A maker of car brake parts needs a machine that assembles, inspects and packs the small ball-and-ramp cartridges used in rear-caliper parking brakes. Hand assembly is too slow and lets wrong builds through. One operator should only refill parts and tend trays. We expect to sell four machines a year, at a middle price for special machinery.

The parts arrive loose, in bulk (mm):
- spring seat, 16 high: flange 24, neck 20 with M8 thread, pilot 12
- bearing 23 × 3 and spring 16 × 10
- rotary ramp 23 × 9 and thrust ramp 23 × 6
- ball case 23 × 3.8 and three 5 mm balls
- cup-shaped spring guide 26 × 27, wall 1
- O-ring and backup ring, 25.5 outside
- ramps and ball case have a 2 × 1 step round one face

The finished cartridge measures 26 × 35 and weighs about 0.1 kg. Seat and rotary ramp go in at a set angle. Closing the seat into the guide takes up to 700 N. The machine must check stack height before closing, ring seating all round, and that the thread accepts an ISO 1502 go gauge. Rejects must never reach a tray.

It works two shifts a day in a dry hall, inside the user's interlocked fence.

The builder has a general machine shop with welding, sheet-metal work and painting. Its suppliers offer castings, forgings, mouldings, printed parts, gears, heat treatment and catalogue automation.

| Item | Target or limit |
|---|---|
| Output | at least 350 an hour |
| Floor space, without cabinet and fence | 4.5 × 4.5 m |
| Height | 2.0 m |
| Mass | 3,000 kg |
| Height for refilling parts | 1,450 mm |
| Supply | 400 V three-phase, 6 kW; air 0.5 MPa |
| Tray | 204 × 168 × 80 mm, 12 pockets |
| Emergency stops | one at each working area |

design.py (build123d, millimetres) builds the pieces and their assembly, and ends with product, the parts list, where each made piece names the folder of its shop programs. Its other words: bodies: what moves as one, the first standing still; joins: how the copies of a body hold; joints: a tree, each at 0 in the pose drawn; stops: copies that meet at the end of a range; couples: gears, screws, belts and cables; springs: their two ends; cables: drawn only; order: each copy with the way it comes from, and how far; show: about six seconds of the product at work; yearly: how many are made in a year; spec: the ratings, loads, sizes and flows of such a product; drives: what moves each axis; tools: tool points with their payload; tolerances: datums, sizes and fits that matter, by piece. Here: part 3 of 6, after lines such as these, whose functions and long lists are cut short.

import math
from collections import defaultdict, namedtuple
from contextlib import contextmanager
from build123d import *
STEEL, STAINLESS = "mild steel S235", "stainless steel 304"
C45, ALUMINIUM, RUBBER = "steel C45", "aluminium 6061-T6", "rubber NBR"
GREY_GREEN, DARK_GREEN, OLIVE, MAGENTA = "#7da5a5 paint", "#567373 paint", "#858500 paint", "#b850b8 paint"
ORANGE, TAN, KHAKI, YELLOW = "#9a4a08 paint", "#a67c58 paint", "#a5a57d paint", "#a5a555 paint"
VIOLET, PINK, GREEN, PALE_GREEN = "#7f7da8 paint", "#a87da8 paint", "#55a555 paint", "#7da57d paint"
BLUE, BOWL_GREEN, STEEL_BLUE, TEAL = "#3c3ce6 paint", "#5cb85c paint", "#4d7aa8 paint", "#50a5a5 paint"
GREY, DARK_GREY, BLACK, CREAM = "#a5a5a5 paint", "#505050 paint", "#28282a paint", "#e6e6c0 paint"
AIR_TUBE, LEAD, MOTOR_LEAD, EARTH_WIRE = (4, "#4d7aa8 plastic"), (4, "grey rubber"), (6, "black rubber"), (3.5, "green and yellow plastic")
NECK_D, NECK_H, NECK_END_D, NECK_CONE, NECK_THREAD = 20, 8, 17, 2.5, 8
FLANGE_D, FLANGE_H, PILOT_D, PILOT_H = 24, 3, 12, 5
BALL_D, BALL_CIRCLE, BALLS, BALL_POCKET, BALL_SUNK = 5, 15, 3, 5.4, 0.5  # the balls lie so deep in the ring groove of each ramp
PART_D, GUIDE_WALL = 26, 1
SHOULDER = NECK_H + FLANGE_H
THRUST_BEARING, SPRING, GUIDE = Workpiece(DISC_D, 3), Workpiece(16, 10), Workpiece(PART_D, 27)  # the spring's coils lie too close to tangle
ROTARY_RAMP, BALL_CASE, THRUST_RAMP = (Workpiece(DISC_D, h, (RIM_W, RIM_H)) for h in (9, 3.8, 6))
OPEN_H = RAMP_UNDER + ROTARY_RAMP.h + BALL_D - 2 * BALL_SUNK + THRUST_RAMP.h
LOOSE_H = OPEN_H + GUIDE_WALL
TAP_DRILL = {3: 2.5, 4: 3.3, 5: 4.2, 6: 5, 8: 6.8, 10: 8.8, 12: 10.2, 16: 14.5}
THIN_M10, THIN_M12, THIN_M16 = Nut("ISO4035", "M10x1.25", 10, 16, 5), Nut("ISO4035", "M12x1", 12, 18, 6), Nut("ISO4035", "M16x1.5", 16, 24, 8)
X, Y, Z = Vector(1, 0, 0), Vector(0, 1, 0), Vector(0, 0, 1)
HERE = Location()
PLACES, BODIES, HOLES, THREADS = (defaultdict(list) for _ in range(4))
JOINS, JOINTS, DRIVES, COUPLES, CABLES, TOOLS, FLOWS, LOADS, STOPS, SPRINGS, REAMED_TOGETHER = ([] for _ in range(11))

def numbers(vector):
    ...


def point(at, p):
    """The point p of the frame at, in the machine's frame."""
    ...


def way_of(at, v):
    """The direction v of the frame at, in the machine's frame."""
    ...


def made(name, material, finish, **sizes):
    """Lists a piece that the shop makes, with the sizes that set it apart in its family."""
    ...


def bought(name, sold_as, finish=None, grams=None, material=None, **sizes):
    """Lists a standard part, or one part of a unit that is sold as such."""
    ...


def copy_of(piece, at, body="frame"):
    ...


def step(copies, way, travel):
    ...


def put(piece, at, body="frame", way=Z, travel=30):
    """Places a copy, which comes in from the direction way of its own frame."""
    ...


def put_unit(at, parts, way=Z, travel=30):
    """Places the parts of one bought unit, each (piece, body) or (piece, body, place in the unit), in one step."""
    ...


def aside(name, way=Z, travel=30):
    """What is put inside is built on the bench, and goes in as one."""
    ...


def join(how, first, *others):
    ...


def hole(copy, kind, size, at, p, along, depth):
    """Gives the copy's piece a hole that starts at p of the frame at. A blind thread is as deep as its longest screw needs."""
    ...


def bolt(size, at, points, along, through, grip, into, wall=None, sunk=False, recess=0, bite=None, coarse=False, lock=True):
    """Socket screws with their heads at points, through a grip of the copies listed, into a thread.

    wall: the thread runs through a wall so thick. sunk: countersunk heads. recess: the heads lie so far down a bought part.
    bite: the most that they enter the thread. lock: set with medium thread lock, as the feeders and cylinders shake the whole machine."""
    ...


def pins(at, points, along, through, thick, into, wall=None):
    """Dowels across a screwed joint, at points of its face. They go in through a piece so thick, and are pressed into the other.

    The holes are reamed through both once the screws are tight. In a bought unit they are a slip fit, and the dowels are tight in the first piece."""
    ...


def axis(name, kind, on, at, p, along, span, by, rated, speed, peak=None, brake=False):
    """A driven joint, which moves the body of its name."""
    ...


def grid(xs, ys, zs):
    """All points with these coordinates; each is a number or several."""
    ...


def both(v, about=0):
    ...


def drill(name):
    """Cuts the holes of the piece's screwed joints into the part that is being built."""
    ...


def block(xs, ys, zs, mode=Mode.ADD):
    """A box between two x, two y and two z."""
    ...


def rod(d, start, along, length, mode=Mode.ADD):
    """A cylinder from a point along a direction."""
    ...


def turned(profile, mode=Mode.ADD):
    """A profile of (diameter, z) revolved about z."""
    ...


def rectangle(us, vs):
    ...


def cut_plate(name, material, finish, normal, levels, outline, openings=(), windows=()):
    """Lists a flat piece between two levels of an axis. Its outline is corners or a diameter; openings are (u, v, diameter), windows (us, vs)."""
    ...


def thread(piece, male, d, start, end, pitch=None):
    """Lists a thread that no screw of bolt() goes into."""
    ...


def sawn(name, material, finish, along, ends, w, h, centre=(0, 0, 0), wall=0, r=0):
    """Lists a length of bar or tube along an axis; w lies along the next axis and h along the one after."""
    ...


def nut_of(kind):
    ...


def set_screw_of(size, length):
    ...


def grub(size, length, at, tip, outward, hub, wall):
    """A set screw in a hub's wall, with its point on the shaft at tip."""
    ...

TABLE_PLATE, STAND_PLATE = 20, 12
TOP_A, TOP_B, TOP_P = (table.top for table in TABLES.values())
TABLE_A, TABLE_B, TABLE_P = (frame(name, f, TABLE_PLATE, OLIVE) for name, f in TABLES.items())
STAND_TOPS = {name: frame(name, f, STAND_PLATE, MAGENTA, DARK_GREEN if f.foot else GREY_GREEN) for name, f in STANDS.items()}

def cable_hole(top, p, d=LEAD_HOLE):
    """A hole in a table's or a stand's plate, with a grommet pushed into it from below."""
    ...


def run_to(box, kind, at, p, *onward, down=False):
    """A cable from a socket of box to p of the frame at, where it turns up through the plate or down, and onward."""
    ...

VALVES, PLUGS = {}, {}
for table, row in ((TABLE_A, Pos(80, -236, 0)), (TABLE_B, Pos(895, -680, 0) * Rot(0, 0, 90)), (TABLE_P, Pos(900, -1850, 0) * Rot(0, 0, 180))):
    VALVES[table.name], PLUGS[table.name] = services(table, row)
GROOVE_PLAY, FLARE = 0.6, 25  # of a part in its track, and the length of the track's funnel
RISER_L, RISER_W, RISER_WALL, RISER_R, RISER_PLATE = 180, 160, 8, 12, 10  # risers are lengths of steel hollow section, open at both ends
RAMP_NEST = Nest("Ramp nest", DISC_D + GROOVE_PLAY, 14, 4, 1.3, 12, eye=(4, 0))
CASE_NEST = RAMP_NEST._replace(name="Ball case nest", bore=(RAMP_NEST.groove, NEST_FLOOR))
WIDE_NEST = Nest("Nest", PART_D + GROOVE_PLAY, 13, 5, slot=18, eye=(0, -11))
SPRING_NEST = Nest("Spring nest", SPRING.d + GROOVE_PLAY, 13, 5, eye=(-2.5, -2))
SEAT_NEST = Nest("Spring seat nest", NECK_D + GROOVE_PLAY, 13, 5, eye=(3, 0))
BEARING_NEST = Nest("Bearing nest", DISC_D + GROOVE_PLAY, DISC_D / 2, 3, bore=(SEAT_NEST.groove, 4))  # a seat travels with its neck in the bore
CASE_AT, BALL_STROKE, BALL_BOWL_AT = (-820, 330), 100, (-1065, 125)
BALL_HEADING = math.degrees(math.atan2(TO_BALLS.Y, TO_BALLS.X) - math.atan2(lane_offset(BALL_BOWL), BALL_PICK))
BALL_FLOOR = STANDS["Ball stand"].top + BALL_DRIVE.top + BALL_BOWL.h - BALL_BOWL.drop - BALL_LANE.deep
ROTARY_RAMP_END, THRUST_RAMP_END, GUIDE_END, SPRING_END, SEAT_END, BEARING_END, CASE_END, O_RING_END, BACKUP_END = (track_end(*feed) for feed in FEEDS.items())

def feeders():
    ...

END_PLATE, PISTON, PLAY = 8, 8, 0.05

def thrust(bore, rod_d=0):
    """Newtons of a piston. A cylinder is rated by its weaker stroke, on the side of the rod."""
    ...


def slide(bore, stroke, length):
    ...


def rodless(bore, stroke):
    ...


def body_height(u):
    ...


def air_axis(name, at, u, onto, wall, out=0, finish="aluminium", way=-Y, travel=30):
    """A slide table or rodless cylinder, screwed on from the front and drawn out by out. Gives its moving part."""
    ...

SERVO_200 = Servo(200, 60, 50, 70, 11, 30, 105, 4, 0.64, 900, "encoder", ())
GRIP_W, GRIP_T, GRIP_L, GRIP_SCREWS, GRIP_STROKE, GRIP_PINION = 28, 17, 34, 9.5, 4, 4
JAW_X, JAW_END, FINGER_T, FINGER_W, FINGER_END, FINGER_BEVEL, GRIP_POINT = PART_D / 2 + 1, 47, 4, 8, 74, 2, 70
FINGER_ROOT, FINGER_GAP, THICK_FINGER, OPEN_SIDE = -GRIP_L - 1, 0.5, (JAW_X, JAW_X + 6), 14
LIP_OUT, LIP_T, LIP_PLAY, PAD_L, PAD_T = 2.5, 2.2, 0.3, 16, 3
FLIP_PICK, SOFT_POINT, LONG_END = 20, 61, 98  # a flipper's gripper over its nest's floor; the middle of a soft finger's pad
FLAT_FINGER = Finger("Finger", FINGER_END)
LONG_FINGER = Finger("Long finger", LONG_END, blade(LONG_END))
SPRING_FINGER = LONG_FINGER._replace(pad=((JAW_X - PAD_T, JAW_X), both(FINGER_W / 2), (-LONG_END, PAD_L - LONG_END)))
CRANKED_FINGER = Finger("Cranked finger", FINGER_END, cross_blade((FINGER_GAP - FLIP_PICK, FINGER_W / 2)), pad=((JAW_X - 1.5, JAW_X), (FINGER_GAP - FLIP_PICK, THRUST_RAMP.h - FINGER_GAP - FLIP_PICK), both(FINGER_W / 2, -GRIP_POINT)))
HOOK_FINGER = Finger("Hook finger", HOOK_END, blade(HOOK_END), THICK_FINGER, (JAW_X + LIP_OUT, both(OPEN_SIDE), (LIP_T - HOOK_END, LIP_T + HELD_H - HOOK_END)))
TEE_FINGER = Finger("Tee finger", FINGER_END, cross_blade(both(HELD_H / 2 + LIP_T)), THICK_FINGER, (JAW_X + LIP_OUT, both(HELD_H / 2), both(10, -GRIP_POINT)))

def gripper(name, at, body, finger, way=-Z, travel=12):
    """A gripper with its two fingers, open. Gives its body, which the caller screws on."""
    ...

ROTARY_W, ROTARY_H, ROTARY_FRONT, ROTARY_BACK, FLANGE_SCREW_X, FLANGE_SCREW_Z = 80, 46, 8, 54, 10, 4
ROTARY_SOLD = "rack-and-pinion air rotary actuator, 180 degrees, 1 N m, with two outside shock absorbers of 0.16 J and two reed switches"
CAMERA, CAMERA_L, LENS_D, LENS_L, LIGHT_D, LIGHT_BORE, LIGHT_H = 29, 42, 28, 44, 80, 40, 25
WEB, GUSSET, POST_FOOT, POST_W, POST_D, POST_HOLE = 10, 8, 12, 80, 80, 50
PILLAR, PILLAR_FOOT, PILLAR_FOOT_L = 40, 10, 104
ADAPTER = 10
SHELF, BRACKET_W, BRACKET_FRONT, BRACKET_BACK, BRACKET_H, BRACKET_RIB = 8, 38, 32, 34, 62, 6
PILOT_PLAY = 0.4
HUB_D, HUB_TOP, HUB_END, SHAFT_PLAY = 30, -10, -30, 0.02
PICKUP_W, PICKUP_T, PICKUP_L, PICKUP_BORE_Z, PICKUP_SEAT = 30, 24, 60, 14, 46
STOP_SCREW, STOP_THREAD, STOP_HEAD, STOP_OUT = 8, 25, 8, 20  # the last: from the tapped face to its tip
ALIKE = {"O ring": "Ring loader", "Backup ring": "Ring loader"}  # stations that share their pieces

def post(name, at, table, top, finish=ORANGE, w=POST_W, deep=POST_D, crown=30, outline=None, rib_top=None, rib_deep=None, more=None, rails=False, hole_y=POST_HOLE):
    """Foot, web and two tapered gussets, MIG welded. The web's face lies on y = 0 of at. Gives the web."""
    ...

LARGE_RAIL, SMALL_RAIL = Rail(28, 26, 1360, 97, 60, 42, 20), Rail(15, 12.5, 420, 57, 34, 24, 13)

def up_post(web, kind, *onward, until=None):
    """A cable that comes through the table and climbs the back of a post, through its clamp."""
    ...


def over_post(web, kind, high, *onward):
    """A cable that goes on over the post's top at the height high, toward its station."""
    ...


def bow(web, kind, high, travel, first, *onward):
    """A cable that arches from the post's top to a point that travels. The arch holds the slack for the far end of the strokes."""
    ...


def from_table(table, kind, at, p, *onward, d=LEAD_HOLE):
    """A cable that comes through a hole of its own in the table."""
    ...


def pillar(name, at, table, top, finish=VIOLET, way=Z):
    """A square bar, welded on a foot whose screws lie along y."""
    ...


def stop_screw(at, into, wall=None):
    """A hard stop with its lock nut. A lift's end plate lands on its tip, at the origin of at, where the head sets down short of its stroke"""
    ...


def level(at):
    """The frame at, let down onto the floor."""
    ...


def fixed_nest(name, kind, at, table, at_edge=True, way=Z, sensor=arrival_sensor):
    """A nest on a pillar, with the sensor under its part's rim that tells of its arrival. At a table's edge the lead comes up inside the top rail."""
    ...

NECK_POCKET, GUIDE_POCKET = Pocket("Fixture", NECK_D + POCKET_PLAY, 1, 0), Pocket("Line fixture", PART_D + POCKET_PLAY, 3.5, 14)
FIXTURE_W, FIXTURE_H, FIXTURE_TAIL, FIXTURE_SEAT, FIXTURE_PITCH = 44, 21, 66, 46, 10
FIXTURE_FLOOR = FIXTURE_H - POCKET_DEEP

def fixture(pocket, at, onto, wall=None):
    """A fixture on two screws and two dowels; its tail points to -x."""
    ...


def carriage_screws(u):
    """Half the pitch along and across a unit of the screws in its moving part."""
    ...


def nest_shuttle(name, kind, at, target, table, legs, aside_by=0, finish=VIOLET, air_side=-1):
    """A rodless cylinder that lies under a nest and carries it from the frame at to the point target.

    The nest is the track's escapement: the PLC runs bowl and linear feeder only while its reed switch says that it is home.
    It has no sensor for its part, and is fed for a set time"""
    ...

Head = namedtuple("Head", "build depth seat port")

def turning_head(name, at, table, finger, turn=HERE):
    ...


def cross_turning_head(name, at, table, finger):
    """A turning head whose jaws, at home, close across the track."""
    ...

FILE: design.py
def hub_gripper(name, at, body, finger):
    hub = put(made("Gripper hub", ALUMINIUM, "aluminium"), at, body)
    case = gripper(name, at * Pos(0, 0, HUB_END), body, finger)
    bolt(3, at, grid(both(GRIP_SCREWS), 0, HUB_TOP), -Z, hub, HUB_TOP - HUB_END, case, sunk=True, bite=5)
    return hub


def plain_head(name, at, table, finger, thick=ADAPTER):
    face = GRIP_T / 2
    if thick == ADAPTER:
        piece = cut_plate("Gripper plate", ALUMINIUM, GREEN, "y", (face, face + thick), rectangle(both(16), (-28, 36)))
    else:
        piece = sawn("Gripper block", ALUMINIUM, GREEN, "y", (face, face + thick), 65, 35, (0, 0, 4))
    holder = put(piece, at, table.body, -Y, 15)
    bolt(3, at, grid(both(10), face, (8, 28)), Y, holder, thick, table, sunk=True, bite=6.5)
    case = gripper(name, at, table.body, finger, -Y)
    bolt(3, at, grid(both(GRIP_SCREWS), -face, -18), Y, case, GRIP_T, holder, wall=thick if thick == ADAPTER else None, bite=8)


def packed_head(name, at, table, finger):
    """A plain head that stands out as far as a turning one."""
    plain_head(name, at, table, finger, TURNING.depth - GRIP_T / 2)


def cross_head(name, at, table, finger):
    """A gripper under a block, turned so that its jaws close across the track."""
    high, front = 35, GRIP_W / 2 + 1.5
    with aside(name + " hand", way_of(at, -Y), 15):
        holder = put(sawn("Cross gripper block", ALUMINIUM, GREEN, "y", (-front, PLAIN.depth), high, 30, (0, 0, high / 2)), at, table.body)
        case = gripper(name, at * Rot(0, 0, 90), table.body, finger)
        bolt(3, at, grid(0, both(GRIP_SCREWS), high), -Z, holder, high, case, sunk=True, bite=5)
    bolt(3, at, grid(both(10), -front, (8, 28)), Y, holder, front + PLAIN.depth, table, sunk=True, bite=6.5)


def suction_holes(circle, heading):
    return [tuple(round(v, 1) for v in Vector(circle / 2, 0).rotate(Axis.Z, heading + 120 * k)) for k in range(3)]


def suction_port(holes):
    return PICKUP_W / 2, (holes[0][1] + holes[1][1]) / 2, PICKUP_BORE_Z


def suction_head(piece, holes, at, table):
    """Three suction holes meet two cross bores: one ends in the M5 port, the other is plugged."""
    z, (third_x, third_y, _), port = PICKUP_BORE_Z, holes[-1], suction_port(holes)
    with aside(piece, way_of(at, -Y), 15):
        end = put(sawn(piece, ALUMINIUM, "aluminium", "z", (0, PICKUP_L), PICKUP_W, PICKUP_T), at, table.body)
        put(set_screw_of(4, 5), at * Plane((third_x, PICKUP_T / 2 - 0.5, z), z_dir=Y).location, table.body, travel=7)
    hole(end, "tap", 5, at, port, -X, 6)
    hole(end, "blind", TAP_DRILL[5], at, port, -X, PICKUP_W - 5)
    hole(end, "tap", 4, at, (third_x, PICKUP_T / 2, z), -Y, 9)
    hole(end, "blind", TAP_DRILL[4], at, (third_x, PICKUP_T / 2, z), -Y, PICKUP_T / 2 - third_y)
    for p in holes:
        hole(end, "plain", 3, at, p, Z, z + 1)
        FLOWS.append({"of": "air", "bar": 0.6, "in": numbers(point(at, Vector(p) + Z)), "out": numbers(point(at, Vector(port) - X)), "bore": 2})
    bolt(3, at, grid(both(10), -PICKUP_T / 2, PICKUP_SEAT), Y, end, PICKUP_T, table)
    return end


def ball_head(name, at, table, finger):
    suction_head("Pickup block", BALL_HOLES, at, table)


def bearing_head(name, at, table, finger):
    """It lifts the seat by its flange, with the pilot in its middle hole, and the bearing by its face."""
    hole(suction_head("Bearing pickup block", FACE_HOLES, at, table), "blind", PILOT_D + 0.5, at, (0, 0, 0), Z, PILOT_H + 0.5)


BALL_HOLES, FACE_HOLES = suction_holes(BALL_CIRCLE, BALL_HEADING), suction_holes((PILOT_D + FLANGE_D) / 2, 30)
TURNING = Head(turning_head, BRACKET_BACK + SHELF, BRACKET_H / 2 - HUB_END, (GRIP_W / 2, 0, -10))
PLAIN = Head(plain_head, GRIP_T / 2 + ADAPTER, 18, TURNING.port)
PACKED = Head(packed_head, TURNING.depth, PLAIN.seat, PLAIN.port)
CROSS = Head(cross_head, PLAIN.depth, PLAIN.seat, (GRIP_T / 2, 0, -10))
CROSS_TURNING = TURNING._replace(build=cross_turning_head, port=CROSS.port)
BALL_SUCTION = Head(ball_head, PICKUP_T / 2, PICKUP_SEAT, suction_port(BALL_HOLES))
FACE_SUCTION = Head(bearing_head, PICKUP_T / 2, PICKUP_SEAT, suction_port(FACE_HOLES))

# A head on its lift: the height of its tip when down, its fingers, its place along the traverse, and how far the lift is set lower than usual.
# Each move ends against metal: at the end of its stroke, on a stop screw, or, for the bearing's and the rings' heads, on the work.
Hand = namedtuple("Hand", "name head lift low finger x lower", defaults=(None, 0, 0))


def head_level(hand):
    """The height of its origin when up."""
    return hand.low + hand.lift.stroke + (hand.finger.end if hand.finger else 0)


def above(at, by=0):
    """Where finger tips stand just clear of what lies so far over a nest's floor."""
    return round(at.position.Z + by + FINGER_GAP, 1)


def lift_middle(hand):
    return head_level(hand) + hand.head.seat + min(max(hand.lift.length / 2 - 36, 0), 12) - hand.lower


def lift_back(hand):
    return hand.head.depth + hand.lift.h


def landing(hand, tips):
    """The height of the lift's end plate when the finger tips stand at tips."""
    return lift_middle(hand) - hand.lift.length / 2 - (hand.low + hand.lift.stroke - tips)


def wire_hand(hand, at, web, carrier, clear, travel=Vector()):
    """Air for the lift and the gripper, and the servo's lead, in arches from the post. clear: the top of what they pass."""
    at, u, lifted = at * Pos(hand.x, 0, 0), hand.lift, hand.name + " lift"
    top, y = lift_middle(hand) + u.length / 2, lift_back(hand) - body_height(u) / 2
    high, both_ways = max(clear, top) + 12, travel - Z * u.stroke
    bow(web, AIR_TUBE, high, travel, (carrier, at, (-u.w / 4, y, high), -Z), (carrier, at, (-u.w / 4, y, top), -Z))
    turning, port = hand.head in (TURNING, CROSS_TURNING), Vector(hand.head.port) + Z * head_level(hand)
    side = max(u.w / 2, BRACKET_W * turning, 22) + 9
    coil = [(lifted, at, port + Vector(side - 2, 0, -24), -Y), (lifted, at, port + Vector(side - 14, -18, -6), Z - X)] * turning  # slack for the turn
    bow(web, AIR_TUBE, high, both_ways, (lifted, at, (side, hand.head.depth, high), -Z), (lifted, at, (side + 4, hand.head.depth / 2 * turning + port.Y, port.Z + 18), -Z), *coil, (hand.name + " turn" if turning else lifted, at, port, -X))
    if turning:
        z = head_level(hand) - HUB_END + SERVO_200.length - 5
        bow(web, MOTOR_LEAD, max(high, z), both_ways, (lifted, at, (-BRACKET_W - 12, 0, max(high, z + 20)), -Z), (lifted, at, (-SERVO_200.flange / 2, 0, z), X))


def lift_and_head(hand, at, onto, wall):
    at = at * Pos(hand.x, 0, 0)
    table = air_axis(hand.name + " lift", at * Pos(0, lift_back(hand), lift_middle(hand)) * Rot(0, 90, 0), hand.lift, onto, wall)
    hand.head.build(hand.name, at * Pos(0, 0, head_level(hand)), table, hand.finger)


def beam(name, at, xs, z, high, thick, finish):
    """The plate or bar behind a traverse; its face lies on y = 0 of at."""
    name = ALIKE.get(name, name)
    if thick > 20:
        return put(sawn(f"{name} beam", ALUMINIUM, finish, "x", xs, thick, high, (0, thick / 2, 0)), at * Pos(0, 0, z), way=-Y)
    return put(cut_plate(f"{name} beam", ALUMINIUM, finish, "y", (0, thick), rectangle(xs, both(high / 2))), at * Pos(0, 0, z), way=-Y)


def traverse(name, at, table, u, z, way, post_x, post_top, out=0, thick=ADAPTER, beam_finish=GREY_GREEN, finish="aluminium", paint=ORANGE, seat=0, **post_sizes):
    """Post, beam and traverse. The moving part's face lies on y = 0 of at, its middle at x = 0; way: where it goes."""
    middle = -way * (out if u.kind == "slide" else out - u.stroke / 2)
    web = post(name, at * Pos(post_x, u.h + thick, 0), table, post_top, paint, **post_sizes)
    seat, spread = post_x + seat, post_sizes.get("w", POST_W) / 2 - 24
    xs = (min(middle - u.length / 2, seat - spread - 14), max(middle + u.length / 2, seat + spread + 14))
    back = beam(name, at * Pos(0, u.h, 0), xs, z, u.w, thick, beam_finish)
    rows = both(u.w / 2 - 11, z) if z + u.w / 2 <= post_top + 1 else (z - u.w / 2 + 10, post_top - 11)
    bolt(6, at, grid(both(spread, seat), u.h, rows), Y, back, thick, web, wall=WEB, sunk=True)
    moving = air_axis(name.lower() + " traverse", at * Pos(middle, u.h, z) * Rot(0, 90 - 90 * way, 0), u, back, thick if thick <= 20 else None, out, finish)
    wire_traverse(web, at * Pos(middle, u.h, z + u.w / 2), u, post_x - middle)
    return moving, web, back


def wire_traverse(web, at, u, post_x):
    """Air for a traverse, whose upper back edge has its middle at the origin of at."""
    reach = u.length / 2 - 12
    x = math.copysign(reach, post_x) if u.kind == "rodless" else max(-reach, min(reach, post_x))
    over_post(web, AIR_TUBE, at.position.Z + 16, ("frame", at, (x, -16, 0), -Z))


def skyline(fields):
    """The outline round fields (xs, zs) that overlap in a row."""
    edges = sorted({x for xs, _ in fields for x in xs})
    strips = [(a, b, [z for xs, zs in fields if xs[0] <= a and b <= xs[1] for z in zs]) for a, b in zip(edges, edges[1:])]
    ring = list(dict.fromkeys([(x, min(zs)) for a, b, zs in strips for x in (a, b)] + [(x, max(zs)) for a, b, zs in reversed(strips) for x in (b, a)]))
    return [p for before, p, after in zip(ring[-1:] + ring, ring, ring[1:] + ring[:1]) if before[0] != after[0] and before[1] != after[1]]


def adapter(name, fields, u, x, z):
    """The plate on a traverse's moving part, whose middle lies at (x, z), that covers fields (xs, zs). Gives it and its screws."""
    along, across = carriage_screws(u)
    xs = [*both(along + 10, x), *(v for field, _ in fields for v in field)]
    outline = skyline([((min(xs), max(xs)), both(across + 10)), *((field, (low - z, high - z)) for field, (low, high) in fields)])
    return cut_plate(f"{ALIKE.get(name, name)} adapter", ALUMINIUM, VIOLET, "y", (-ADAPTER, 0), outline), grid(both(along, x), -ADAPTER, both(across, z))


def loader(name, at, table, hands, u, z, way, post_x, post_top, reach=0, **more):
    """A pick-and-place station. reach: from the frame's origin to the middle of the traverse's moving part. Gives its post's web and its beam."""
    face = at * Pos(0, lift_back(hands[0]) + ADAPTER, 0)
    moving, web, back = traverse(name, face * Pos(reach, 0, 0), table, u, z, way, post_x - reach, post_top, **more)
    fields = [(both(h.lift.w / 2, h.x), both(h.lift.length / 2, lift_middle(h))) for h in hands]
    piece, screws = adapter(name, fields, u, reach, z)
    carrier = put(piece, face * Pos(0, 0, z), moving.body, -Y, 15)
    bolt(4, face, screws, Y, carrier, ADAPTER, moving, sunk=True, bite=6)
    for hand in hands:
        lift_and_head(hand, at, carrier, ADAPTER)
        wire_hand(hand, at, web, carrier.body, max(z + u.w / 2, *(top for _, (_, top) in fields)), way_of(at, X) * (way * u.stroke))
    return web, back


def radial_arm(name, at, x, z, body, finger):
    """An angle, or for a short reach a tee, with a gripper that points away from the axis and closes along it."""
    level_z = (z + math.copysign(FLANGE_SCREW_Z, z)) / 2
    back, far, hub = x - GRIP_POINT, -RADIAL_DEPTH - GRIP_W / 2 - 1, 17
    corner, thick = ([(back, 0)], min(ADAPTER, back - 14)) if back > hub else ([(hub, 0), (hub, -ADAPTER), (back, -ADAPTER)], ADAPTER)
    outline = [(-hub, 0), *corner, (back, far), (back - thick, far), (back - thick, -ADAPTER), (-hub, -ADAPTER)]
    arm = put(cut_plate(f"{name} arm", ALUMINIUM, PALE_GREEN, "z", both(10, level_z), outline), at, body)
    held = gripper(name.lower(), at * Plane((back, -RADIAL_DEPTH, z), x_dir=-Y, z_dir=-X).location, body, finger)
    bolt(3, at, grid(back - thick, both(GRIP_SCREWS, -RADIAL_DEPTH), z), X, arm, thick, held, sunk=True, bite=9)
    return arm, back + 12


def flipper(name, at, finger, arm_to, table, onto, wall, from_above=True, air_side=-1):
    """A rotary actuator whose arm swings a gripper over. arm_to: (x, z) from the axis to where the fingers hold."""
    turns, z = name.lower() + " flip", arm_to[1]
    case, flange = put_unit(at, [
        (bought("Rotary actuator body", ROTARY_SOLD, STEEL_BLUE, 480, "aluminium"), onto.body),
        (bought("Rotary actuator flange", ROTARY_SOLD, "aluminium", 70, "steel"), turns, Rot(0, 180 * (z < 0), 0))], Z if from_above else -Y)
    if from_above:
        bolt(4, at, grid(both(33), 30, ROTARY_H / 2 - 4), -Z, case, ROTARY_H - 4, onto, wall, recess=4)
    else:
        bolt(4, at, [(s * 21, ROTARY_FRONT + 4, s * 15) for s in (-1, 1)], Y, case, ROTARY_BACK - ROTARY_FRONT - 4, onto, wall, recess=4)
    with aside(name + " arm", Z, 40):
        arm, x = radial_arm(name, at, *arm_to, turns, finger)
    bolt(4, at, grid(both(FLANGE_SCREW_X), -ADAPTER, math.copysign(FLANGE_SCREW_Z, z)), Y, arm, ADAPTER, flange, wall=ROTARY_FRONT - 0.3, bite=6)
    grip = [(onto.body, at, (58 * air_side, 18, 16), Z), (onto.body, at, (20 * air_side, 10, 42), X * -air_side), (turns, at, (0, -14, 44), -Y),
            (turns, at, (x - 12, 12 - RADIAL_DEPTH, z + 28), X - Y), (turns, at, (x, -RADIAL_DEPTH, z + GRIP_T / 2), -Z)]
    from_table(table, AIR_TUBE, at, (62 * air_side, 46, 0), (onto.body, at, (62 * air_side, 40, -22), Z), (onto.body, at, (ROTARY_W / 2 * air_side, 36, 0), X * -air_side))
    from_table(table, AIR_TUBE, at, (62 * air_side, 18, 0), *grip)
    axis(turns, "hinge", onto.body, at, (0, 0, 0), -Y, (0, 180), (case, flange), 1, 360)


RADIAL_DEPTH, LET_GO = 68, 1  # from the part's axis to the actuator's flange; how far above its place a part is let go

def camera(at, onto, grip, light_z, light_plate_screws):
    """A camera on the side of onto, which is grip thick, and a ring light on a plate on its end."""
    eye = put(bought("Camera", "monochrome GigE camera 29 mm with 12 mm lens, 24 V 3 W", BLACK, 160, "aluminium"), at, way=-Y)  # sees 45 across at 100
    bolt(3, at, grid(0, CAMERA / 2 + grip, (-10, -30)), -Y, onto, grip, eye, sunk=True)
    far = max(y for _, y in light_plate_screws) + 9
    wide = max(LIGHT_D / 2 - 4, *(abs(x) + 9 for x, _ in light_plate_screws))
    on, near = at * Pos(0, 0, light_z), 4 - LIGHT_D / 2
    outline = [(wide, far), (-wide, far), (-wide, near + 18), (18 - wide, near), (wide - 18, near), (wide, near + 18)]
    with aside(f"light {len(PLACES['Ring light']) + 1}", way_of(at, Z), 20):
        shelf = put(cut_plate(f"Light plate {far:.0f}", ALUMINIUM, YELLOW, "z", (0, SHELF), outline, [(0, 0, LIGHT_BORE)]), on)
        light = put(bought("Ring light", "white LED ring light 80, 24 V 6 W", BLACK, 130, "aluminium"), on * Pos(0, 0, SHELF))
        bolt(3, on, grid(both(30), 0, 0), Z, shelf, SHELF, light, sunk=True, bite=8)
    bolt(4, on, [(x, y, SHELF) for x, y in light_plate_screws], -Z, shelf, SHELF, onto, sunk=True)


def camera_below(name, at, table, light_top):
    """Looks up at what a head holds."""
    top = light_top - LIGHT_H - SHELF
    stem = pillar(name, at * Pos(0, (CAMERA + PILLAR) / 2, 0) * Rot(0, 0, 90), table, top, GREEN)
    eye = at * Pos(0, 0, top - LENS_L - 10)
    camera(eye, stem, PILLAR, LENS_L + 10, [(x, CAMERA / 2 + PILLAR - 8) for x in both(11)])
    from_table(table, LEAD, at, (20, 0, 0), ("frame", eye, (0, 0, -CAMERA_L), Z))
    from_table(table, LEAD, at, (56, 0, 0), ("frame", at, (58, 0, top - 6), Z), ("frame", at, (LIGHT_D / 2, 0, top + SHELF + 10), -X))


# ================================================================ table A
INDEXER_D, DIAL_D, DIAL_T, DIAL_UNDER, STATIONS, STATION_R = 300, 600, 20, 1220, 12, 320
DIAL_PILOT, DIAL_SCREW_R, DIAL_PIN_R, CAM_Y, CAM_Z = 60, 50, 60, 65, 90  # these and the number of stations
INDEXER_H = DIAL_UNDER - TOP_A
DIAL_FLOOR = DIAL_UNDER + DIAL_T + FIXTURE_FLOOR
# It halts half way between two stations too, where the camera looks down on a stack.
INDEXER_SOLD = "roller cam reducer indexer, 24 stops, two to a turn of the cam, 70 N m, with 400 W brake motor, gearbox and encoder"


def station(k):
    """Where the dial's fixture k stops."""
    return Vector(STATION_R, 0).rotate(Axis.Z, 360 / STATIONS * k)


def make_indexer_housing():
    """Oil bath with the seats of the output's two bearings."""
    with BuildPart() as part:
        turned([(0, 0), (INDEXER_D, 0), (INDEXER_D, INDEXER_H - 12), (50.1, INDEXER_H - 12), (50.1, 140), (90, 140), (90, INDEXER_H - 24), (INDEXER_D - 16, INDEXER_H - 24), (INDEXER_D - 16, 24), (90, 24), (90, 50), (50.1, 50), (50.1, 24), (0, 24)])
        block((45, 100), both(28, CAM_Y), (24, CAM_Z + 28))
        block((-62, -45), both(20, CAM_Y), (24, CAM_Z + 20))
        rod(20.1, (-60, CAM_Y, CAM_Z), X, 150, Mode.SUBTRACT)
        drill("Indexer housing")
    return part.part


def make_indexer_turret():
    """Output flange and shaft, with a cam roller for each station"""
    with BuildPart() as part:
        turned([(0, 24.1), (50, 24.1), (50, CAM_Z - 12), (62, CAM_Z - 12), (62, CAM_Z + 12), (50, CAM_Z + 12), (50, INDEXER_H - 11.9), (140, INDEXER_H - 11.9), (140, INDEXER_H), (DIAL_PILOT, INDEXER_H), (DIAL_PILOT, INDEXER_H + 8), (0, INDEXER_H + 8)])
        for k in range(STATIONS):
            rod(12, (0, 0, CAM_Z), station(k), 42)
        drill("Indexer turret")
    return part.part


def make_indexer_cam():
    with BuildPart() as part:
        turned([(0, -59), (20, -59), (20, -30), (56, -30), (46, -14), (44, 0), (46, 14), (56, 30), (20, 30), (20, 89), (0, 89)])
    return part.part


def dial():
    at = Pos(0, 0, TOP_A)
    housing, turret, cam = put_unit(at, [
        (bought("Indexer housing", INDEXER_SOLD, CREAM, 30000, "cast iron"), "frame"),
        (bought("Indexer turret", INDEXER_SOLD, "steel", 4400, "steel"), "dial"),
        (bought("Indexer cam", INDEXER_SOLD, "steel", 1100, "steel"), "dial cam", Pos(0, CAM_Y, CAM_Z) * Rot(0, 90, 0))], travel=400)
    bolt(8, at, grid(both(85), both(85), -TABLE_PLATE), Z, TABLE_A, TABLE_PLATE, housing)
    pins(at, grid(both(120), 0, 0), Z, TABLE_A, TABLE_PLATE, housing)
    at = Pos(0, 0, DIAL_UNDER)
    disc = put(cut_plate("Dial", ALUMINIUM, CREAM, "z", (0, DIAL_T), DIAL_D, [(0, 0, DIAL_PILOT + PILOT_PLAY)]), at, "dial")
    pins(at, [station(k) * (DIAL_PIN_R / STATION_R) for k in (1, 7)], -Z, disc, DIAL_T, turret, 11.9)
    bolt(8, at, [station(k) * (DIAL_SCREW_R / STATION_R) + Z * DIAL_T for k in range(0, STATIONS, 2)], -Z, disc, DIAL_T, turret, wall=11.9, sunk=True)
    for k in range(STATIONS):
        fixture(NECK_POCKET, Rot(0, 0, 360 / STATIONS * k) * Pos(STATION_R, 0, DIAL_FLOOR), disc, DIAL_T)
    cable_hole(TABLE_A, (0, -60, 0))
    run_to(PLUGS[TABLE_A.name], MOTOR_LEAD, HERE, (0, -60, 0), ("frame", HERE, (0, -60, TOP_A), Z))
    axis("dial", "hinge", "frame", at, (0, 0, 0), Z, None, (housing, cam), 70, 90, peak=140, brake=True)
    JOINTS.append({"name": "dial cam", "type": "hinge", "on": "frame", "moves": "dial cam", "at": [0, CAM_Y, TOP_A + CAM_Z], "axis": [1, 0, 0]})
    COUPLES.append({"follows": "dial cam", "drive": "dial", "ratio": STATIONS, "between": [cam.name, turret.name], "unit": True})


dial()

# ---------------------------------------------------------------- nests, shuttles and cameras
STACK_X, TWIN_PITCH, RAMP_CAMERA_X, SEAT_CAMERA_X, CASE_LOADER_STROKE = -550, 115, -700, 652, 200
SEAT_Y = round(SEAT_END.position.Y)
camera_below("Ramp camera", Pos(RAMP_CAMERA_X, 0, 0) * Rot(0, 0, -60), TABLE_A, 1230)
camera_below("Seat camera", Pos(SEAT_CAMERA_X, SEAT_Y, 0) * Rot(0, 0, 45), TABLE_A, 1205)
CASE_HAND = Hand("ball case", CROSS_TURNING, slide(12, 100, 186), above(CASE_END), FLAT_FINGER, lower=30)
CASE_STOP = Pos(STACK_X - 12, lift_back(CASE_HAND) - 10, landing(CASE_HAND, above(ROTARY_RAMP_END, ROTARY_RAMP.h + FINGER_GAP)))
stop_screw(CASE_STOP, pillar("Ball case stop", level(CASE_STOP), TABLE_A, CASE_STOP.position.Z - STOP_OUT))
nest_shuttle("Rotary ramp", RAMP_NEST, ROTARY_RAMP_END, (STACK_X, 0), TABLE_A, (62,), air_side=1)
nest_shuttle("Ball case", CASE_NEST, CASE_END, (STACK_X, CASE_LOADER_STROKE), TABLE_A, (130, 270), finish=GREEN)
nest_shuttle("Spring seat", BEARING_NEST, BEARING_END, (SEAT_CAMERA_X, SEAT_Y), TABLE_A, (60, 270), aside_by=-65, finish=PALE_GREEN)
MIDDLE_NEST = Pos(STACK_X + TWIN_PITCH, 0, ROTARY_RAMP_END.position.Z) * Rot(0, 0, -90)  # both nests lie 0.5 higher than the rotary ramp on the dial
RAMP_TIPS = above(MIDDLE_NEST, RAMP_NEST.wall)
fixed_nest("Middle nest", RAMP_NEST, MIDDLE_NEST, TABLE_A, at_edge=False, way=-Y)
fixed_nest("Thrust ramp", RAMP_NEST, THRUST_RAMP_END, TABLE_A)
fixed_nest("Spring guide", WIDE_NEST, GUIDE_END, TABLE_A)
fixed_nest("Spring", SPRING_NEST, SPRING_END, TABLE_A)
fixed_nest("Spring seat nest", SEAT_NEST, SEAT_END, TABLE_A)
feeders()

# ---------------------------------------------------------------- rotary ramp: shown to the camera, turned and set back
loader("Rotary ramp", Pos(RAMP_CAMERA_X, 0, 0) * Rot(0, 0, 180), TABLE_A, [Hand("rotary ramp", TURNING, slide(12, 10, 56), RAMP_TIPS, FLAT_FINGER)],
       slide(12, STACK_X - RAMP_CAMERA_X, 230), 1460, -1, -170, 1485, reach=-90, beam_finish=VIOLET)

# ---------------------------------------------------------------- balls: lifted from their outlet into the case
GALLOWS = [(-40, 0), (40, 0), (40, 228), (-96, 228), (-96, 308), (-162, 308), (-162, 188), (-40, 188)]
FUNNEL_T, FUNNEL_UNDER = 12, BALL_D + GROOVE_PLAY


def ball_loader():
    """The head lets the balls go in three funnels, which keep them standing on the case. The turntable then turns the case
    under them until they sink into its pockets, and so below the funnels"""
    hand = Hand("ball", BALL_SUCTION, slide(12, 10, 56), BALL_FLOOR + BALL_D + FINGER_GAP)
    web, _ = loader("Ball", Pos(CASE_AT[0] - BALL_STROKE, CASE_AT[1], 0), TABLE_A, [hand], slide(12, BALL_STROKE, 186), 1315, 1, 233, 1340, reach=45, outline=GALLOWS, rib_top=1220, seat=-129)
    at, back = CASE_END * Pos(0, 0, FUNNEL_UNDER), round(web.place.position.Y - CASE_AT[1])
    funnels = put(cut_plate("Ball funnel plate", STAINLESS, YELLOW, "z", (0, FUNNEL_T), rectangle((-CASE_NEST.face, 16), (-16, back))), at, way=-Y, travel=160)
    for p in BALL_HOLES:
        hole(funnels, "sunk", BALL_D, at, Vector(p) + Z * FUNNEL_T, -Z, FUNNEL_T)
    bolt(5, at, grid(both(8, 1), back + WEB, FUNNEL_T / 2), -Y, web, WEB, funnels)


ball_loader()


# ---------------------------------------------------------------- ball case: set on the rotary ramp
def ball_case_loader():
    hand, u, z, reach, packer = CASE_HAND, rodless(16, CASE_LOADER_STROKE), 1400, 135, 116
    at = Pos(STACK_X, CASE_LOADER_STROKE, 0)
    face = at * Rot(0, 0, 90) * Pos(reach, 58, 0)
    post_x, middle = 110, -u.stroke / 2
    web = post("Ball case", face * Pos(post_x, u.h - packer, 0) * Rot(0, 0, 180), TABLE_A, 1430)
    spacer = put(sawn("Ball case packer", ALUMINIUM, TAN, "y", (u.h - packer, u.h), 50, 60), face * Pos(post_x, 0, z), way=Y)
    bolt(6, face, grid(both(15, post_x), u.h - packer - WEB, both(14, z)), Y, web, WEB, spacer)
    back = put(cut_plate("Ball case beam", ALUMINIUM, GREY_GREEN, "y", (0, ADAPTER), rectangle((middle - u.length / 2, post_x + 30), both(u.w / 2))), face * Pos(0, u.h, z), way=Y)
    bolt(6, face, grid(both(15, post_x), u.h + ADAPTER, both(14, z)), -Y, back, ADAPTER, spacer, sunk=True)
    moving = air_axis("ball case traverse", face * Pos(middle, u.h, z) * Rot(0, 180, 0), u, back, ADAPTER)
    cheek, top = lift_back(hand), lift_middle(hand) + hand.lift.length / 2
    piece, screws = adapter("Ball case", [((cheek - reach, cheek - reach + 30), (z, z + 85))], u, 0, z)
    with aside("ball case angle", X, 20):
        carrier = put(piece, face * Pos(0, 0, z), moving.body)
        wing = put(cut_plate("Ball case wing", ALUMINIUM, VIOLET, "y", (cheek, cheek + ADAPTER), [(-48, -28), (-10, -28), (25, 30), (25, top - z), (-25, top - z), (-48, 85)]), at * Pos(0, 0, z), moving.body, X)
        join("weld", carrier, wing)
    bolt(4, face, screws, Y, carrier, ADAPTER, moving, sunk=True, bite=6)
    lift_and_head(hand, at, wing, ADAPTER)
    wire_traverse(web, face * Pos(middle, u.h, z + u.w / 2), u, post_x - middle)
    wire_hand(hand, at, web, wing.body, z + u.w / 2, Y * -u.stroke)


ball_case_loader()

# ---------------------------------------------------------------- twin loader: walks the pair by the middle nest onto the dial
# Its first head, the ball case's head and the rotary ramp's head work over one nest; the PLC lets one in at a time
TWIN = Hand("twin first", TURNING, slide(12, 30, 94), RAMP_TIPS, FLAT_FINGER)
loader("Twin", Pos(STACK_X + TWIN_PITCH, 0, 0), TABLE_A, [TWIN._replace(lower=30), TWIN._replace(name="twin second", head=PACKED, x=TWIN_PITCH)],
       slide(12, TWIN_PITCH, 186), 1432, -1, 35, 1457, reach=52, paint=TAN)


# ---------------------------------------------------------------- thrust ramp: turned over onto the dial
THRUST_SHIFT = round(station(7).X - THRUST_RAMP_END.position.X)  # the slide's stroke adjuster is set to this


def thrust_ramp_flipper():
    """It lays the ramp on the balls, 0.5 into the spring's travel."""
    pick, u, high, pad, wall = THRUST_RAMP_END.position + Z * FLIP_PICK, slide(25, 50, 120), 140, 20, 10
    mid = Vector(pick.X, (pick.Y + station(7).Y) / 2, TOP_A + high + u.h + pad + ROTARY_H / 2)
    at = Pos(pick.X + RADIAL_DEPTH, round(mid.Y), mid.Z) * Rot(0, 0, -90)
    on = Pos(pick.X + RADIAL_DEPTH - 8, round(mid.Y), TOP_A)
    stool = put(sawn("Flipper stool", STEEL, TAN, "x", both(65), 80, high, (0, 0, high / 2), wall, RISER_R), on, travel=500)
    bolt(8, on, grid(both(40), both(20), -TABLE_PLATE), Z, TABLE_A, TABLE_PLATE, stool, wall=wall, bite=15)
    moving = air_axis("thrust ramp traverse", on * Pos(0, 0, high) * Rot(-90, 0, 0), u, stool, wall)
    under = at * Pos(0, 0, -ROTARY_H / 2)
    seat = put(cut_plate("Flipper saddle", ALUMINIUM, YELLOW, "z", (-pad, 0), rectangle(both(43), (4, 56))), under, moving.body)
    bolt(4, under, grid(both(18), (14, 46), 0), -Z, seat, pad, moving, sunk=True, bite=6)
    flipper("Thrust ramp", at, CRANKED_FINGER, (round(mid.Y - pick.Y), round(pick.Z - mid.Z, 1)), TABLE_A, seat, pad)
    from_table(TABLE_A, AIR_TUBE, on, (-84, 0, 0), ("frame", on, (-84, 0, high - 4), Z), ("frame", on, (-u.length / 2, 0, high + 18), X))


thrust_ramp_flipper()

# ---------------------------------------------------------------- height check and the camera that looks down
PROBE_D, PROBE_L, PROBE_STROKE = 8, 100, 30
PROBE_TIP = DIAL_FLOOR + OPEN_H - 5 + PROBE_STROKE  # a good stack, still without its guide, pushes it in by about half of its range


def make_probe():
    with BuildPart() as part:
        turned([(0, 0), (3, 0), (5, 2), (5, 14), (PROBE_D, 14), (PROBE_D, PROBE_L), (0, PROBE_L)])
    return part.part


def height_check():
    spot, u, low, top, arm = station(8), slide(12, PROBE_STROKE, 94), 1335, 1463, 14
    at = Pos(round(spot.X), round(spot.Y), 0) * Rot(0, 0, -90)  # x: away from the dial, y: toward the camera
    halt = point(at.inverse(), station(8.5))
    back, post_x = round(halt.Y - ADAPTER - CAMERA / 2), 132
    eye = (round(halt.X), back + ADAPTER + CAMERA / 2)
    web = post("Height check", at * Pos(post_x, back, 0) * Rot(0, 0, 180), TABLE_A, low + 32, TAN, crown=14, rib_deep=45)
    outline = [(-28, low), (post_x - 36, low), (post_x - 36, low - 38), (post_x + 36, low - 38), (post_x + 36, low + 32), (55, top), (-28, top)]
    board = put(cut_plate("Height check board", ALUMINIUM, YELLOW, "y", (0, ADAPTER), [(x, z - low) for x, z in outline]), at * Pos(0, back, low), way=Y)
    bolt(6, at, grid(both(16, post_x), back + ADAPTER, (low - 22, low + 14)), -Y, board, ADAPTER, web, wall=WEB, sunk=True)
    camera(at * Pos(*eye, low + 80) * Rot(180, 0, 0), board, ADAPTER, 80, [(x, (CAMERA + ADAPTER) / 2) for x in both(44)])
    table = air_axis("height check", at * Pos(0, back, top - 2 - u.length / 2) * Rot(0, 90, 0), u, board, ADAPTER)
    on, face, high, sleeve, screws = at * Pos(0, 0, PROBE_TIP + arm), back - u.h, top - PROBE_TIP - arm, 38, (66, 88)
    outline = [(-14, 0), (10, 0), (10, 26), (face, 26), (face, high), (-14, high)]
    holder = put(cut_plate("Probe holder", ALUMINIUM, GREEN, "x", both(7.5), outline, windows=[((-6, face - 10), (sleeve, high - 8))]), on, table.body, -Y, 15)
    for z in screws:
        hole(holder, "plain", 8, on, (0, -14, z), Y, 8)
    bolt(4, on, grid(0, face - 10, screws), Y, holder, 10, table, bite=6)
    hole(holder, "ream", PROBE_D + 0.02, on, (0, 0, 0), Z, sleeve)
    put(bought("Probe", "digital displacement probe 8 mm, 10 mm range, 24 V", "steel", 30, "stainless steel"), at * Pos(0, 0, PROBE_TIP), table.body, -Z, 2 * PROBE_L)
    grub(4, 5, on, (0, -PROBE_D / 2, 6), -Y, holder, 10)
    up_post(web, AIR_TUBE, ("frame", at, (60, back - 10, top + 14), -X), ("frame", at, (0, back - 10, top - 2), -Z))
    up_post(web, LEAD, ("frame", at, (70, 0, 1432), -X), (table.body, at, (18, 0, PROBE_TIP + PROBE_L + 20), -X), (table.body, at, (0, 0, PROBE_TIP + PROBE_L), -Z))
    up_post(web, LEAD, ("frame", at, (105, back + 4, 1452), Y + Z), ("frame", at, (58, eye[1], 1478), -X), ("frame", at, (*eye, low + 80 + CAMERA_L), -Z))
    up_post(web, LEAD, ("frame", at, (post_x + 8, back - 6, 1404), Y), ("frame", at, (post_x, back + 22, 1404), Y), ("frame", at, (104, eye[1] + 16, 1342), -Z), ("frame", at, (eye[0] + LIGHT_D / 2, eye[1], low - 20), -X))


height_check()


# ---------------------------------------------------------------- spring guide: lifted, turned over and set on the dial
def guide_flipper():
    pick, drop, u = GUIDE_END.position + Z * FLIP_PICK, station(9) + Z * (DIAL_FLOOR + LOOSE_H + LET_GO - FLIP_PICK), slide(12, 40, 94)
    mid = (pick + drop) / 2
    at = Pos(RADIAL_DEPTH, round(mid.Y), mid.Z + u.stroke) * Rot(0, 0, -90)
    back = ROTARY_BACK + ADAPTER + u.h
    web = post("Spring guide", level(at) * Pos(0, back, 0), TABLE_A, 1375)
    table = air_axis("spring guide lift", at * Pos(0, back, 12) * Rot(0, 90, 0), u, web, WEB)
    seat = put(cut_plate("Flipper back plate", ALUMINIUM, GREY_GREEN, "y", (ROTARY_BACK, ROTARY_BACK + ADAPTER), rectangle(both(32), (-25, 42))), at, table.body, -Y, 15)
    bolt(4, at, grid(both(15), ROTARY_BACK, (0, 32)), Y, seat, ADAPTER, table, sunk=True, bite=6)
    flipper("Spring guide", at, FLAT_FINGER, (round(mid.Y - pick.Y), round(pick.Z - mid.Z)), TABLE_A, seat, ADAPTER, from_above=False)
    top = 12 + u.length / 2
    over_post(web, AIR_TUBE, at.position.Z + top + 22, ("frame", at, (0, back - 24, top), -Z))


guide_flipper()

# ---------------------------------------------------------------- spring, bearing and spring seat
# The bearing's nest fetches the spring seat from its camera; the bearing loader then sets the seat on the dial, and the bearing on it.
SPRING_Y = round(SPRING_END.position.Y)


def spring_loader():
    hand, u, z, thick = Hand("spring", CROSS_TURNING, slide(12, 50, 104), above(SPRING_END, SPRING_NEST.wall), SPRING_FINGER, lower=20), rodless(16, SPRING_Y - STATION_R), 1447, 40
    at = Pos(0, SPRING_Y, 0) * Rot(0, 0, -90)
    _, back = loader("Spring", at, TABLE_A, [hand], u, z, 1, 100, 1455, thick=thick, beam_finish="aluminium")
    on, reach = at * Pos(u.stroke, lift_back(hand) + ADAPTER + u.h, z - u.w / 2), u.h + ADAPTER + 10
    seat = round(landing(hand, DIAL_FLOOR + SHOULDER + THRUST_BEARING.h + SPRING_NEST.wall + 2 * FINGER_GAP) - STOP_OUT - on.position.Z, 1)
    outline = [(0, 0), (thick, 0), (thick, -15), (12, -15), (8, seat - 16), (-reach - 12, seat - 16), (-reach - 12, seat), (-16, seat)]
    arm = put(cut_plate("Spring stop arm", STEEL, GREY, "x", both(7.5), outline), on, way=-Z, travel=10)
    bolt(5, on, grid(0, (19, 33), -15), Z, arm, 15, back, bite=15)
    stop_screw(on * Pos(0, -reach, seat + STOP_OUT), arm, 16)


spring_loader()
BEARING_WAY = station(1) - level(BEARING_END).position
loader("Bearing", Pos(STATION_R, SEAT_Y, 0) * Rot(0, 0, math.degrees(math.atan2(BEARING_WAY.Y, BEARING_WAY.X))), TABLE_A,
       [Hand("bearing", FACE_SUCTION, slide(6, 40, 90), BEARING_END.position.Z + THRUST_BEARING.h)],
       rodless(16, round(BEARING_WAY.length)), 1362, 1, 200, 1400, reach=-30, beam_finish=VIOLET)

loader("Spring seat", Pos(SEAT_CAMERA_X, SEAT_Y, 0) * Rot(0, 0, 180), TABLE_A, [Hand("spring seat", CROSS_TURNING, slide(25, 50, 120), above(SEAT_END, NECK_H), LONG_FINGER, lower=40)],
       slide(25, 100, 220), 1455, -1, -35, 1470, reach=105)

# ---------------------------------------------------------------- transfer from the dial to table B
TRANSFER_STROKE = 600
loader("Transfer", Pos(STATION_R, 0, 0), TABLE_A, [Hand("transfer", PLAIN, slide(6, 40, 90), DIAL_FLOOR + NECK_H - LIP_PLAY - LIP_T, HOOK_FINGER)],
       rodless(20, TRANSFER_STROKE), 1412, 1, 260, 1440, thick=12, beam_finish=VIOLET)


# ================================================================ table B
LINE_X, LINE_PITCH, LINE_NESTS = 1070, 250, 5
RAIL_PITCH, RAIL_PLATE = 80, 10
SHUTTLE_W, SHUTTLE_T = 70, 12
RAIL_UNDER = TOP_B + RAIL_PLATE
LINE_FLOOR = RAIL_UNDER + LARGE_RAIL.block_h + SHUTTLE_T + FIXTURE_FLOOR
PUSHER_X, PUSHER_HIGH, PUSHER_L, PUSHER_PLATE = 975, 28, 320, 12
ROD_OUT, ROD_THREAD, LUG_THICK = 76, 22, 10  # ISO 6432 rod end, M10 x 1.25
LUG_AT = ROD_OUT - THIN_M10.h - LUG_THICK / 2
RAIL_SOLD = f"profile rail 30, {LARGE_RAIL.length} long, with three carriages, 38 kN"
PUSHER_SOLD = f"round air cylinder 25 x {LINE_PITCH}, with adjustable end cushions, foot brackets and two reed switches"


def make_shuttle_cylinder_body():
    """Its axis lies along y; the rod leaves toward -y."""
    with BuildPart() as part:
        rod(27, (0, 0, 0), Y, PUSHER_L)
        for y, s in ((0, -1), (PUSHER_L, 1)):
            rod(32, (0, y, 0), Y * -s, 20)
            block(both(27), (y, y + 3 * s), (-PUSHER_HIGH, 17))
            block(both(27), (y, y + 24 * s), (-PUSHER_HIGH, 3 - PUSHER_HIGH))
        rod(25, (0, 30, 0), Y, LINE_PITCH + 15, Mode.SUBTRACT)
        rod(10 + 2 * PLAY, (0, -5, 0), Y, 40, Mode.SUBTRACT)
        drill("Shuttle cylinder body")
    return part.part


def make_shuttle_cylinder_rod():
    with BuildPart() as part:
        rod(10, (0, -ROD_OUT, 0), Y, ROD_OUT + 30 + LINE_PITCH)
        rod(25 - 2 * PLAY, (0, 30 + LINE_PITCH, 0), Y, 15)
    return part.part


def shuttle():
    """Five fixtures on a bar. The ring heads, the reject lift and the thread check's clamp hold their cartridges up while the bar
    goes back, and set them into the next fixture; so each stroke passes them on."""
    span = LINE_PITCH * (LINE_NESTS - 1)
    at = Pos(LINE_X, -(span + LINE_PITCH) / 2, RAIL_UNDER)
    bed = put(cut_plate("Rail plate", STEEL, ORANGE, "z", (-RAIL_PLATE, 0), rectangle(both(34), both(LARGE_RAIL.length / 2))), at)
    bolt(6, at, grid(both(24), (-600, 0, 600), 0), -Z, bed, RAIL_PLATE, TABLE_B, wall=TABLE_PLATE, sunk=True, bite=10)
    pins(at, grid(24, both(500), -RAIL_PLATE), -Z, bed, RAIL_PLATE, TABLE_B, TABLE_PLATE)
    carriage = bought("Rail carriage", RAIL_SOLD, "ground steel", 800, "bearing steel", family="rail_carriage", rail=LARGE_RAIL)
    seats = (0, -span, -span / 2)  # the middle carriage takes the ring heads' push
    ends = [y - at.position.Y for y in seats]
    rail, *blocks = put_unit(at, [(bought("Rail", RAIL_SOLD, "ground steel", 6000, "bearing steel", family="profile_rail", rail=LARGE_RAIL), "frame"), *((carriage, "shuttle", Pos(0, y, 0)) for y in ends)])
    ys = [RAIL_PITCH * (k - 8) for k in range(17)]
    bolt(8, at, grid(0, [y for y in ys if min(abs(y - e) for e in ends) > 60], 14), -Z, [rail, bed], 14 + RAIL_PLATE, TABLE_B, wall=TABLE_PLATE, recess=LARGE_RAIL.h - 14, bite=11)
    top = Pos(LINE_X, 0, RAIL_UNDER + LARGE_RAIL.block_h + SHUTTLE_T)
    lug_y, lug_x = -625, PUSHER_X - LINE_X
    outline = [(SHUTTLE_W / 2, 70), (-SHUTTLE_W / 2, 70), (-SHUTTLE_W / 2, lug_y + 30), (lug_x - 25, lug_y + 15), (lug_x - 25, lug_y - 15), (-SHUTTLE_W / 2, lug_y - 40), (-SHUTTLE_W / 2, -span - 35), (SHUTTLE_W / 2, -span - 35)]
    base = put(cut_plate("Shuttle bar", ALUMINIUM, TAN, "z", (-SHUTTLE_T, 0), outline), top, "shuttle")
    for y, b in zip(seats, blocks):
        bolt(8, top, grid(both(LARGE_RAIL.holes), both(LARGE_RAIL.holes, y), 0), -Z, base, SHUTTLE_T, b, sunk=True, bite=8)
    for k in range(LINE_NESTS):
        fixture(GUIDE_POCKET, Pos(LINE_X, -LINE_PITCH * k, LINE_FLOOR) * Rot(0, 0, -90), base, SHUTTLE_T)
    line = Pos(PUSHER_X, lug_y + LUG_AT, TOP_B + PUSHER_PLATE + PUSHER_HIGH)
    pad = put(cut_plate("Cylinder plate", STEEL, YELLOW, "z", (-PUSHER_HIGH - PUSHER_PLATE, -PUSHER_HIGH), rectangle(both(30), (-28, PUSHER_L + 28))), line, way=-X, travel=100)
    bolt(6, line, grid(0, (60, PUSHER_L - 60), -PUSHER_HIGH), -Z, pad, PUSHER_PLATE, TABLE_B, wall=TABLE_PLATE, sunk=True, bite=10)
    far, near = both(LUG_THICK / 2, -LUG_AT)
    with aside("shuttle cylinder", -X, 100):
        barrel, piston = put_unit(line, [(bought("Shuttle cylinder body", PUSHER_SOLD, "aluminium", 520, "aluminium"), "frame"), (bought("Shuttle cylinder rod", PUSHER_SOLD, "chrome", 240, "stainless steel"), "shuttle")])
        under = top.position.Z - SHUTTLE_T - line.position.Z
        put(nut_of(THIN_M10), line * Plane((0, near, 0), z_dir=Y).location, "shuttle", -Z, 30)
        lug = put(sawn("Shuttle lug", STEEL, "blackened steel", "x", both(22), LUG_THICK, 25, (0, -LUG_AT, under - 12.5)), line, "shuttle", -Y)
        put(nut_of(THIN_M10), line * Plane((0, far, 0), z_dir=-Y).location, "shuttle")
    bolt(5, line, grid(both(20), (-15, PUSHER_L + 15), 3 - PUSHER_HIGH), -Z, barrel, 3, pad, wall=PUSHER_PLATE, bite=9)
    for y in (10, PUSHER_L - 10):
        from_table(TABLE_B, AIR_TUBE, line, (44, y, 0), ("frame", line, (16, y, 0), -X))
    hole(lug, "clear", 10, line, (0, near, 0), -Y, LUG_THICK)  # the rod finds its own place in it before the nuts are drawn up
    thread(piston.piece, True, 10, (0, -ROD_OUT, 0), (0, ROD_THREAD - ROD_OUT, 0))
    bolt(5, line, grid(both(14), -LUG_AT, under + SHUTTLE_T), -Z, base, SHUTTLE_T, lug, sunk=True)
    axis("shuttle", "slide", "frame", at, (0, 0, LARGE_RAIL.block_h), -Y, (0, LINE_PITCH), (barrel, piston), thrust(25, 10), 300, peak=thrust(25))


shuttle()


# ---------------------------------------------------------------- hand-over: the stack is turned upright into the first fixture
def hand_over():
    x = STATION_R + TRANSFER_STROKE
    fixture(NECK_POCKET, Pos(x, 0, DIAL_FLOOR), pillar("Hand over", Pos(x - FIXTURE_SEAT, 0, 0), TABLE_B, DIAL_FLOOR - FIXTURE_FLOOR))
    held = (NECK_H + LOOSE_H) / 2  # the middle between the fingers' lips
    pick, drop = Vector(x, 0, DIAL_FLOOR + held), Vector(LINE_X, 0, LINE_FLOOR + LET_GO + LOOSE_H - held)
    mid = (pick + drop) / 2
    at = Pos(mid.X, -RADIAL_DEPTH, mid.Z) * Rot(0, 0, 180)
    under = at * Pos(0, 30, -ROTARY_H / 2)
    stem = pillar("Hand over flipper", level(under), TABLE_B, under.position.Z - ADAPTER)
    seat = put(cut_plate("Flipper seat", ALUMINIUM, YELLOW, "z", (-ADAPTER, 0), rectangle(both(39), both(21))), under)
    bolt(6, under, grid(both(10), 0, 0), -Z, seat, ADAPTER, stem, sunk=True)
    flipper("Hand over", at, TEE_FINGER, (mid.X - pick.X, pick.Z - mid.Z), TABLE_B, seat, ADAPTER, air_side=1)


hand_over()

# ---------------------------------------------------------------- press
PRESS_BORE, PRESS_STROKE, PRESS_W, PRESS_L, PRESS_ROD, PRESS_SEAT, PRESS_SHELF = 50, 100, 66, 190, 20, 1462, 20
PRESS_THREAD, PRESS_NOSE, PRESS_THREAD_L = 16, 37, 32  # ISO 15552 rod end, M16 x 1.5
RAM_D, RAM_L, RAM_TOP = 30, 51, -49  # at the end of the stroke the seat's flange lies flush with the guide's mouth
PRESS_SOLD = "air cylinder 50 x 100, stroke adjustable by 20, rod thread M16 x 1.5, with two reed switches"
RAM_PROFILE = [(0, NECK_H + 1), (NECK_D + 0.5, NECK_H + 1), (NECK_D + 0.5, 0), (PART_D + 2, 0), (RAM_D, 14), (RAM_D, RAM_L - 1), (RAM_D - 2, RAM_L), (0, RAM_L)]


def make_press_cylinder_body():
    with BuildPart() as part:
        with BuildSketch():
            RectangleRounded(PRESS_W - 6, PRESS_W - 6, 14)
        extrude(amount=PRESS_L)
        for z in (0, PRESS_L - 34):
            block(both(PRESS_W / 2), both(PRESS_W / 2), (z, z + 34))
        rod(40, (0, 0, -12), Z, PRESS_L + 22)
        rod(PRESS_BORE, (0, 0, 34), Z, PRESS_STROKE + 22, Mode.SUBTRACT)
        rod(PRESS_ROD + 2 * PLAY, (0, 0, -12), Z, PRESS_L + 22, Mode.SUBTRACT)
        drill("Press cylinder body")
    return part.part

def make_press_cylinder_rod():
    """Through rod with its piston, and the adjusting nut and lock nut on top."""
    stop = PRESS_L + 10 + PRESS_STROKE
    with BuildPart() as part:
        turned([(0, -PRESS_NOSE - PRESS_THREAD_L), (PRESS_THREAD, -PRESS_NOSE - PRESS_THREAD_L), (PRESS_THREAD, -PRESS_NOSE), (PRESS_ROD, -PRESS_NOSE), (PRESS_ROD, stop), (40, stop), (40, stop + 10), (38, stop + 10), (38, stop + 25), (40, stop + 25), (40, stop + 46), (34, stop + 50), (0, stop + 50)])
        rod(8, (0, -20, stop + 36), Y, 40, Mode.SUBTRACT)  # for a tommy bar
        rod(PRESS_BORE - 2 * PLAY, (0, 0, 34 + PRESS_STROKE), Z, 22)
    return part.part


def make_press_ram():
    """Hollow at its end, so that it centres the spring seat's neck and bears on its flange."""
    with BuildPart() as part:
        turned(RAM_PROFILE)
        drill("Press ram")
    return part.part


def press():
    at, back, w = Pos(LINE_X, 0, PRESS_SEAT), 85, 100
    parts = []

    def head(web):
        parts.append(put(cut_plate("Press shelf", STEEL, TAN, "z", (-PRESS_SHELF, 0), rectangle(both(w / 2), (-42, back)), [(0, 0, 40 + PILOT_PLAY)]), at, way=-Y))
        rib = cut_plate("Press gusset", STEEL, TAN, "x", both(GUSSET / 2), [(-30, 0), (back, 0), (back, 96), (back - 15, 96), (-30, 12)])
        ribs = [copy_of(rib, at * Pos(x, 0, 0)) for x in both(w / 2 - GUSSET / 2)]
        step(ribs, -Y, 30)
        join("weld", web, parts[0], *ribs)
        join("weld", parts[0], *ribs)

    web = post("Press", Pos(LINE_X, back, 0), TABLE_B, 1558, TAN, w, 120, more=head)
    barrel, piston = put_unit(at, [(bought("Press cylinder body", PRESS_SOLD, BLACK, 1500, "aluminium"), "frame"), (bought("Press cylinder rod", PRESS_SOLD, DARK_GREY, 1300, "steel"), "press")], travel=110)
    thread(piston.piece, True, PRESS_THREAD, (0, 0, -PRESS_NOSE - PRESS_THREAD_L), (0, 0, -PRESS_NOSE))
    bolt(6, at, grid(both(24), both(24), -PRESS_SHELF), Z, parts[0], PRESS_SHELF, barrel, bite=15)
    put(nut_of(THIN_M16), at * Pos(0, 0, RAM_TOP), "press", -Z)
    ram = put(made("Press ram", C45, "blackened steel"), at * Pos(0, 0, RAM_TOP - RAM_L), "press", -Z, 26)
    hole(ram, "tap", PRESS_THREAD, at, (0, 0, RAM_TOP), -Z, 27)
    over_post(web, AIR_TUBE, PRESS_SEAT + PRESS_L - 17, ("frame", at, (0, PRESS_W / 2, PRESS_L - 17), -Y))
    over_post(web, AIR_TUBE, 1580, ("frame", at, (-6, 56, 50), -Z), ("frame", at, (-6, PRESS_W / 2, 17), -Y))
    axis("press", "slide", "frame", at, (0, 0, 0), -Z, (0, PRESS_STROKE), (barrel, piston), thrust(PRESS_BORE, PRESS_ROD), 150)  # the through rod takes its share of the piston both ways
    LOADS.append({"on": ram.name, "newtons": thrust(PRESS_BORE, PRESS_ROD), "way": [0, 0, 1]})
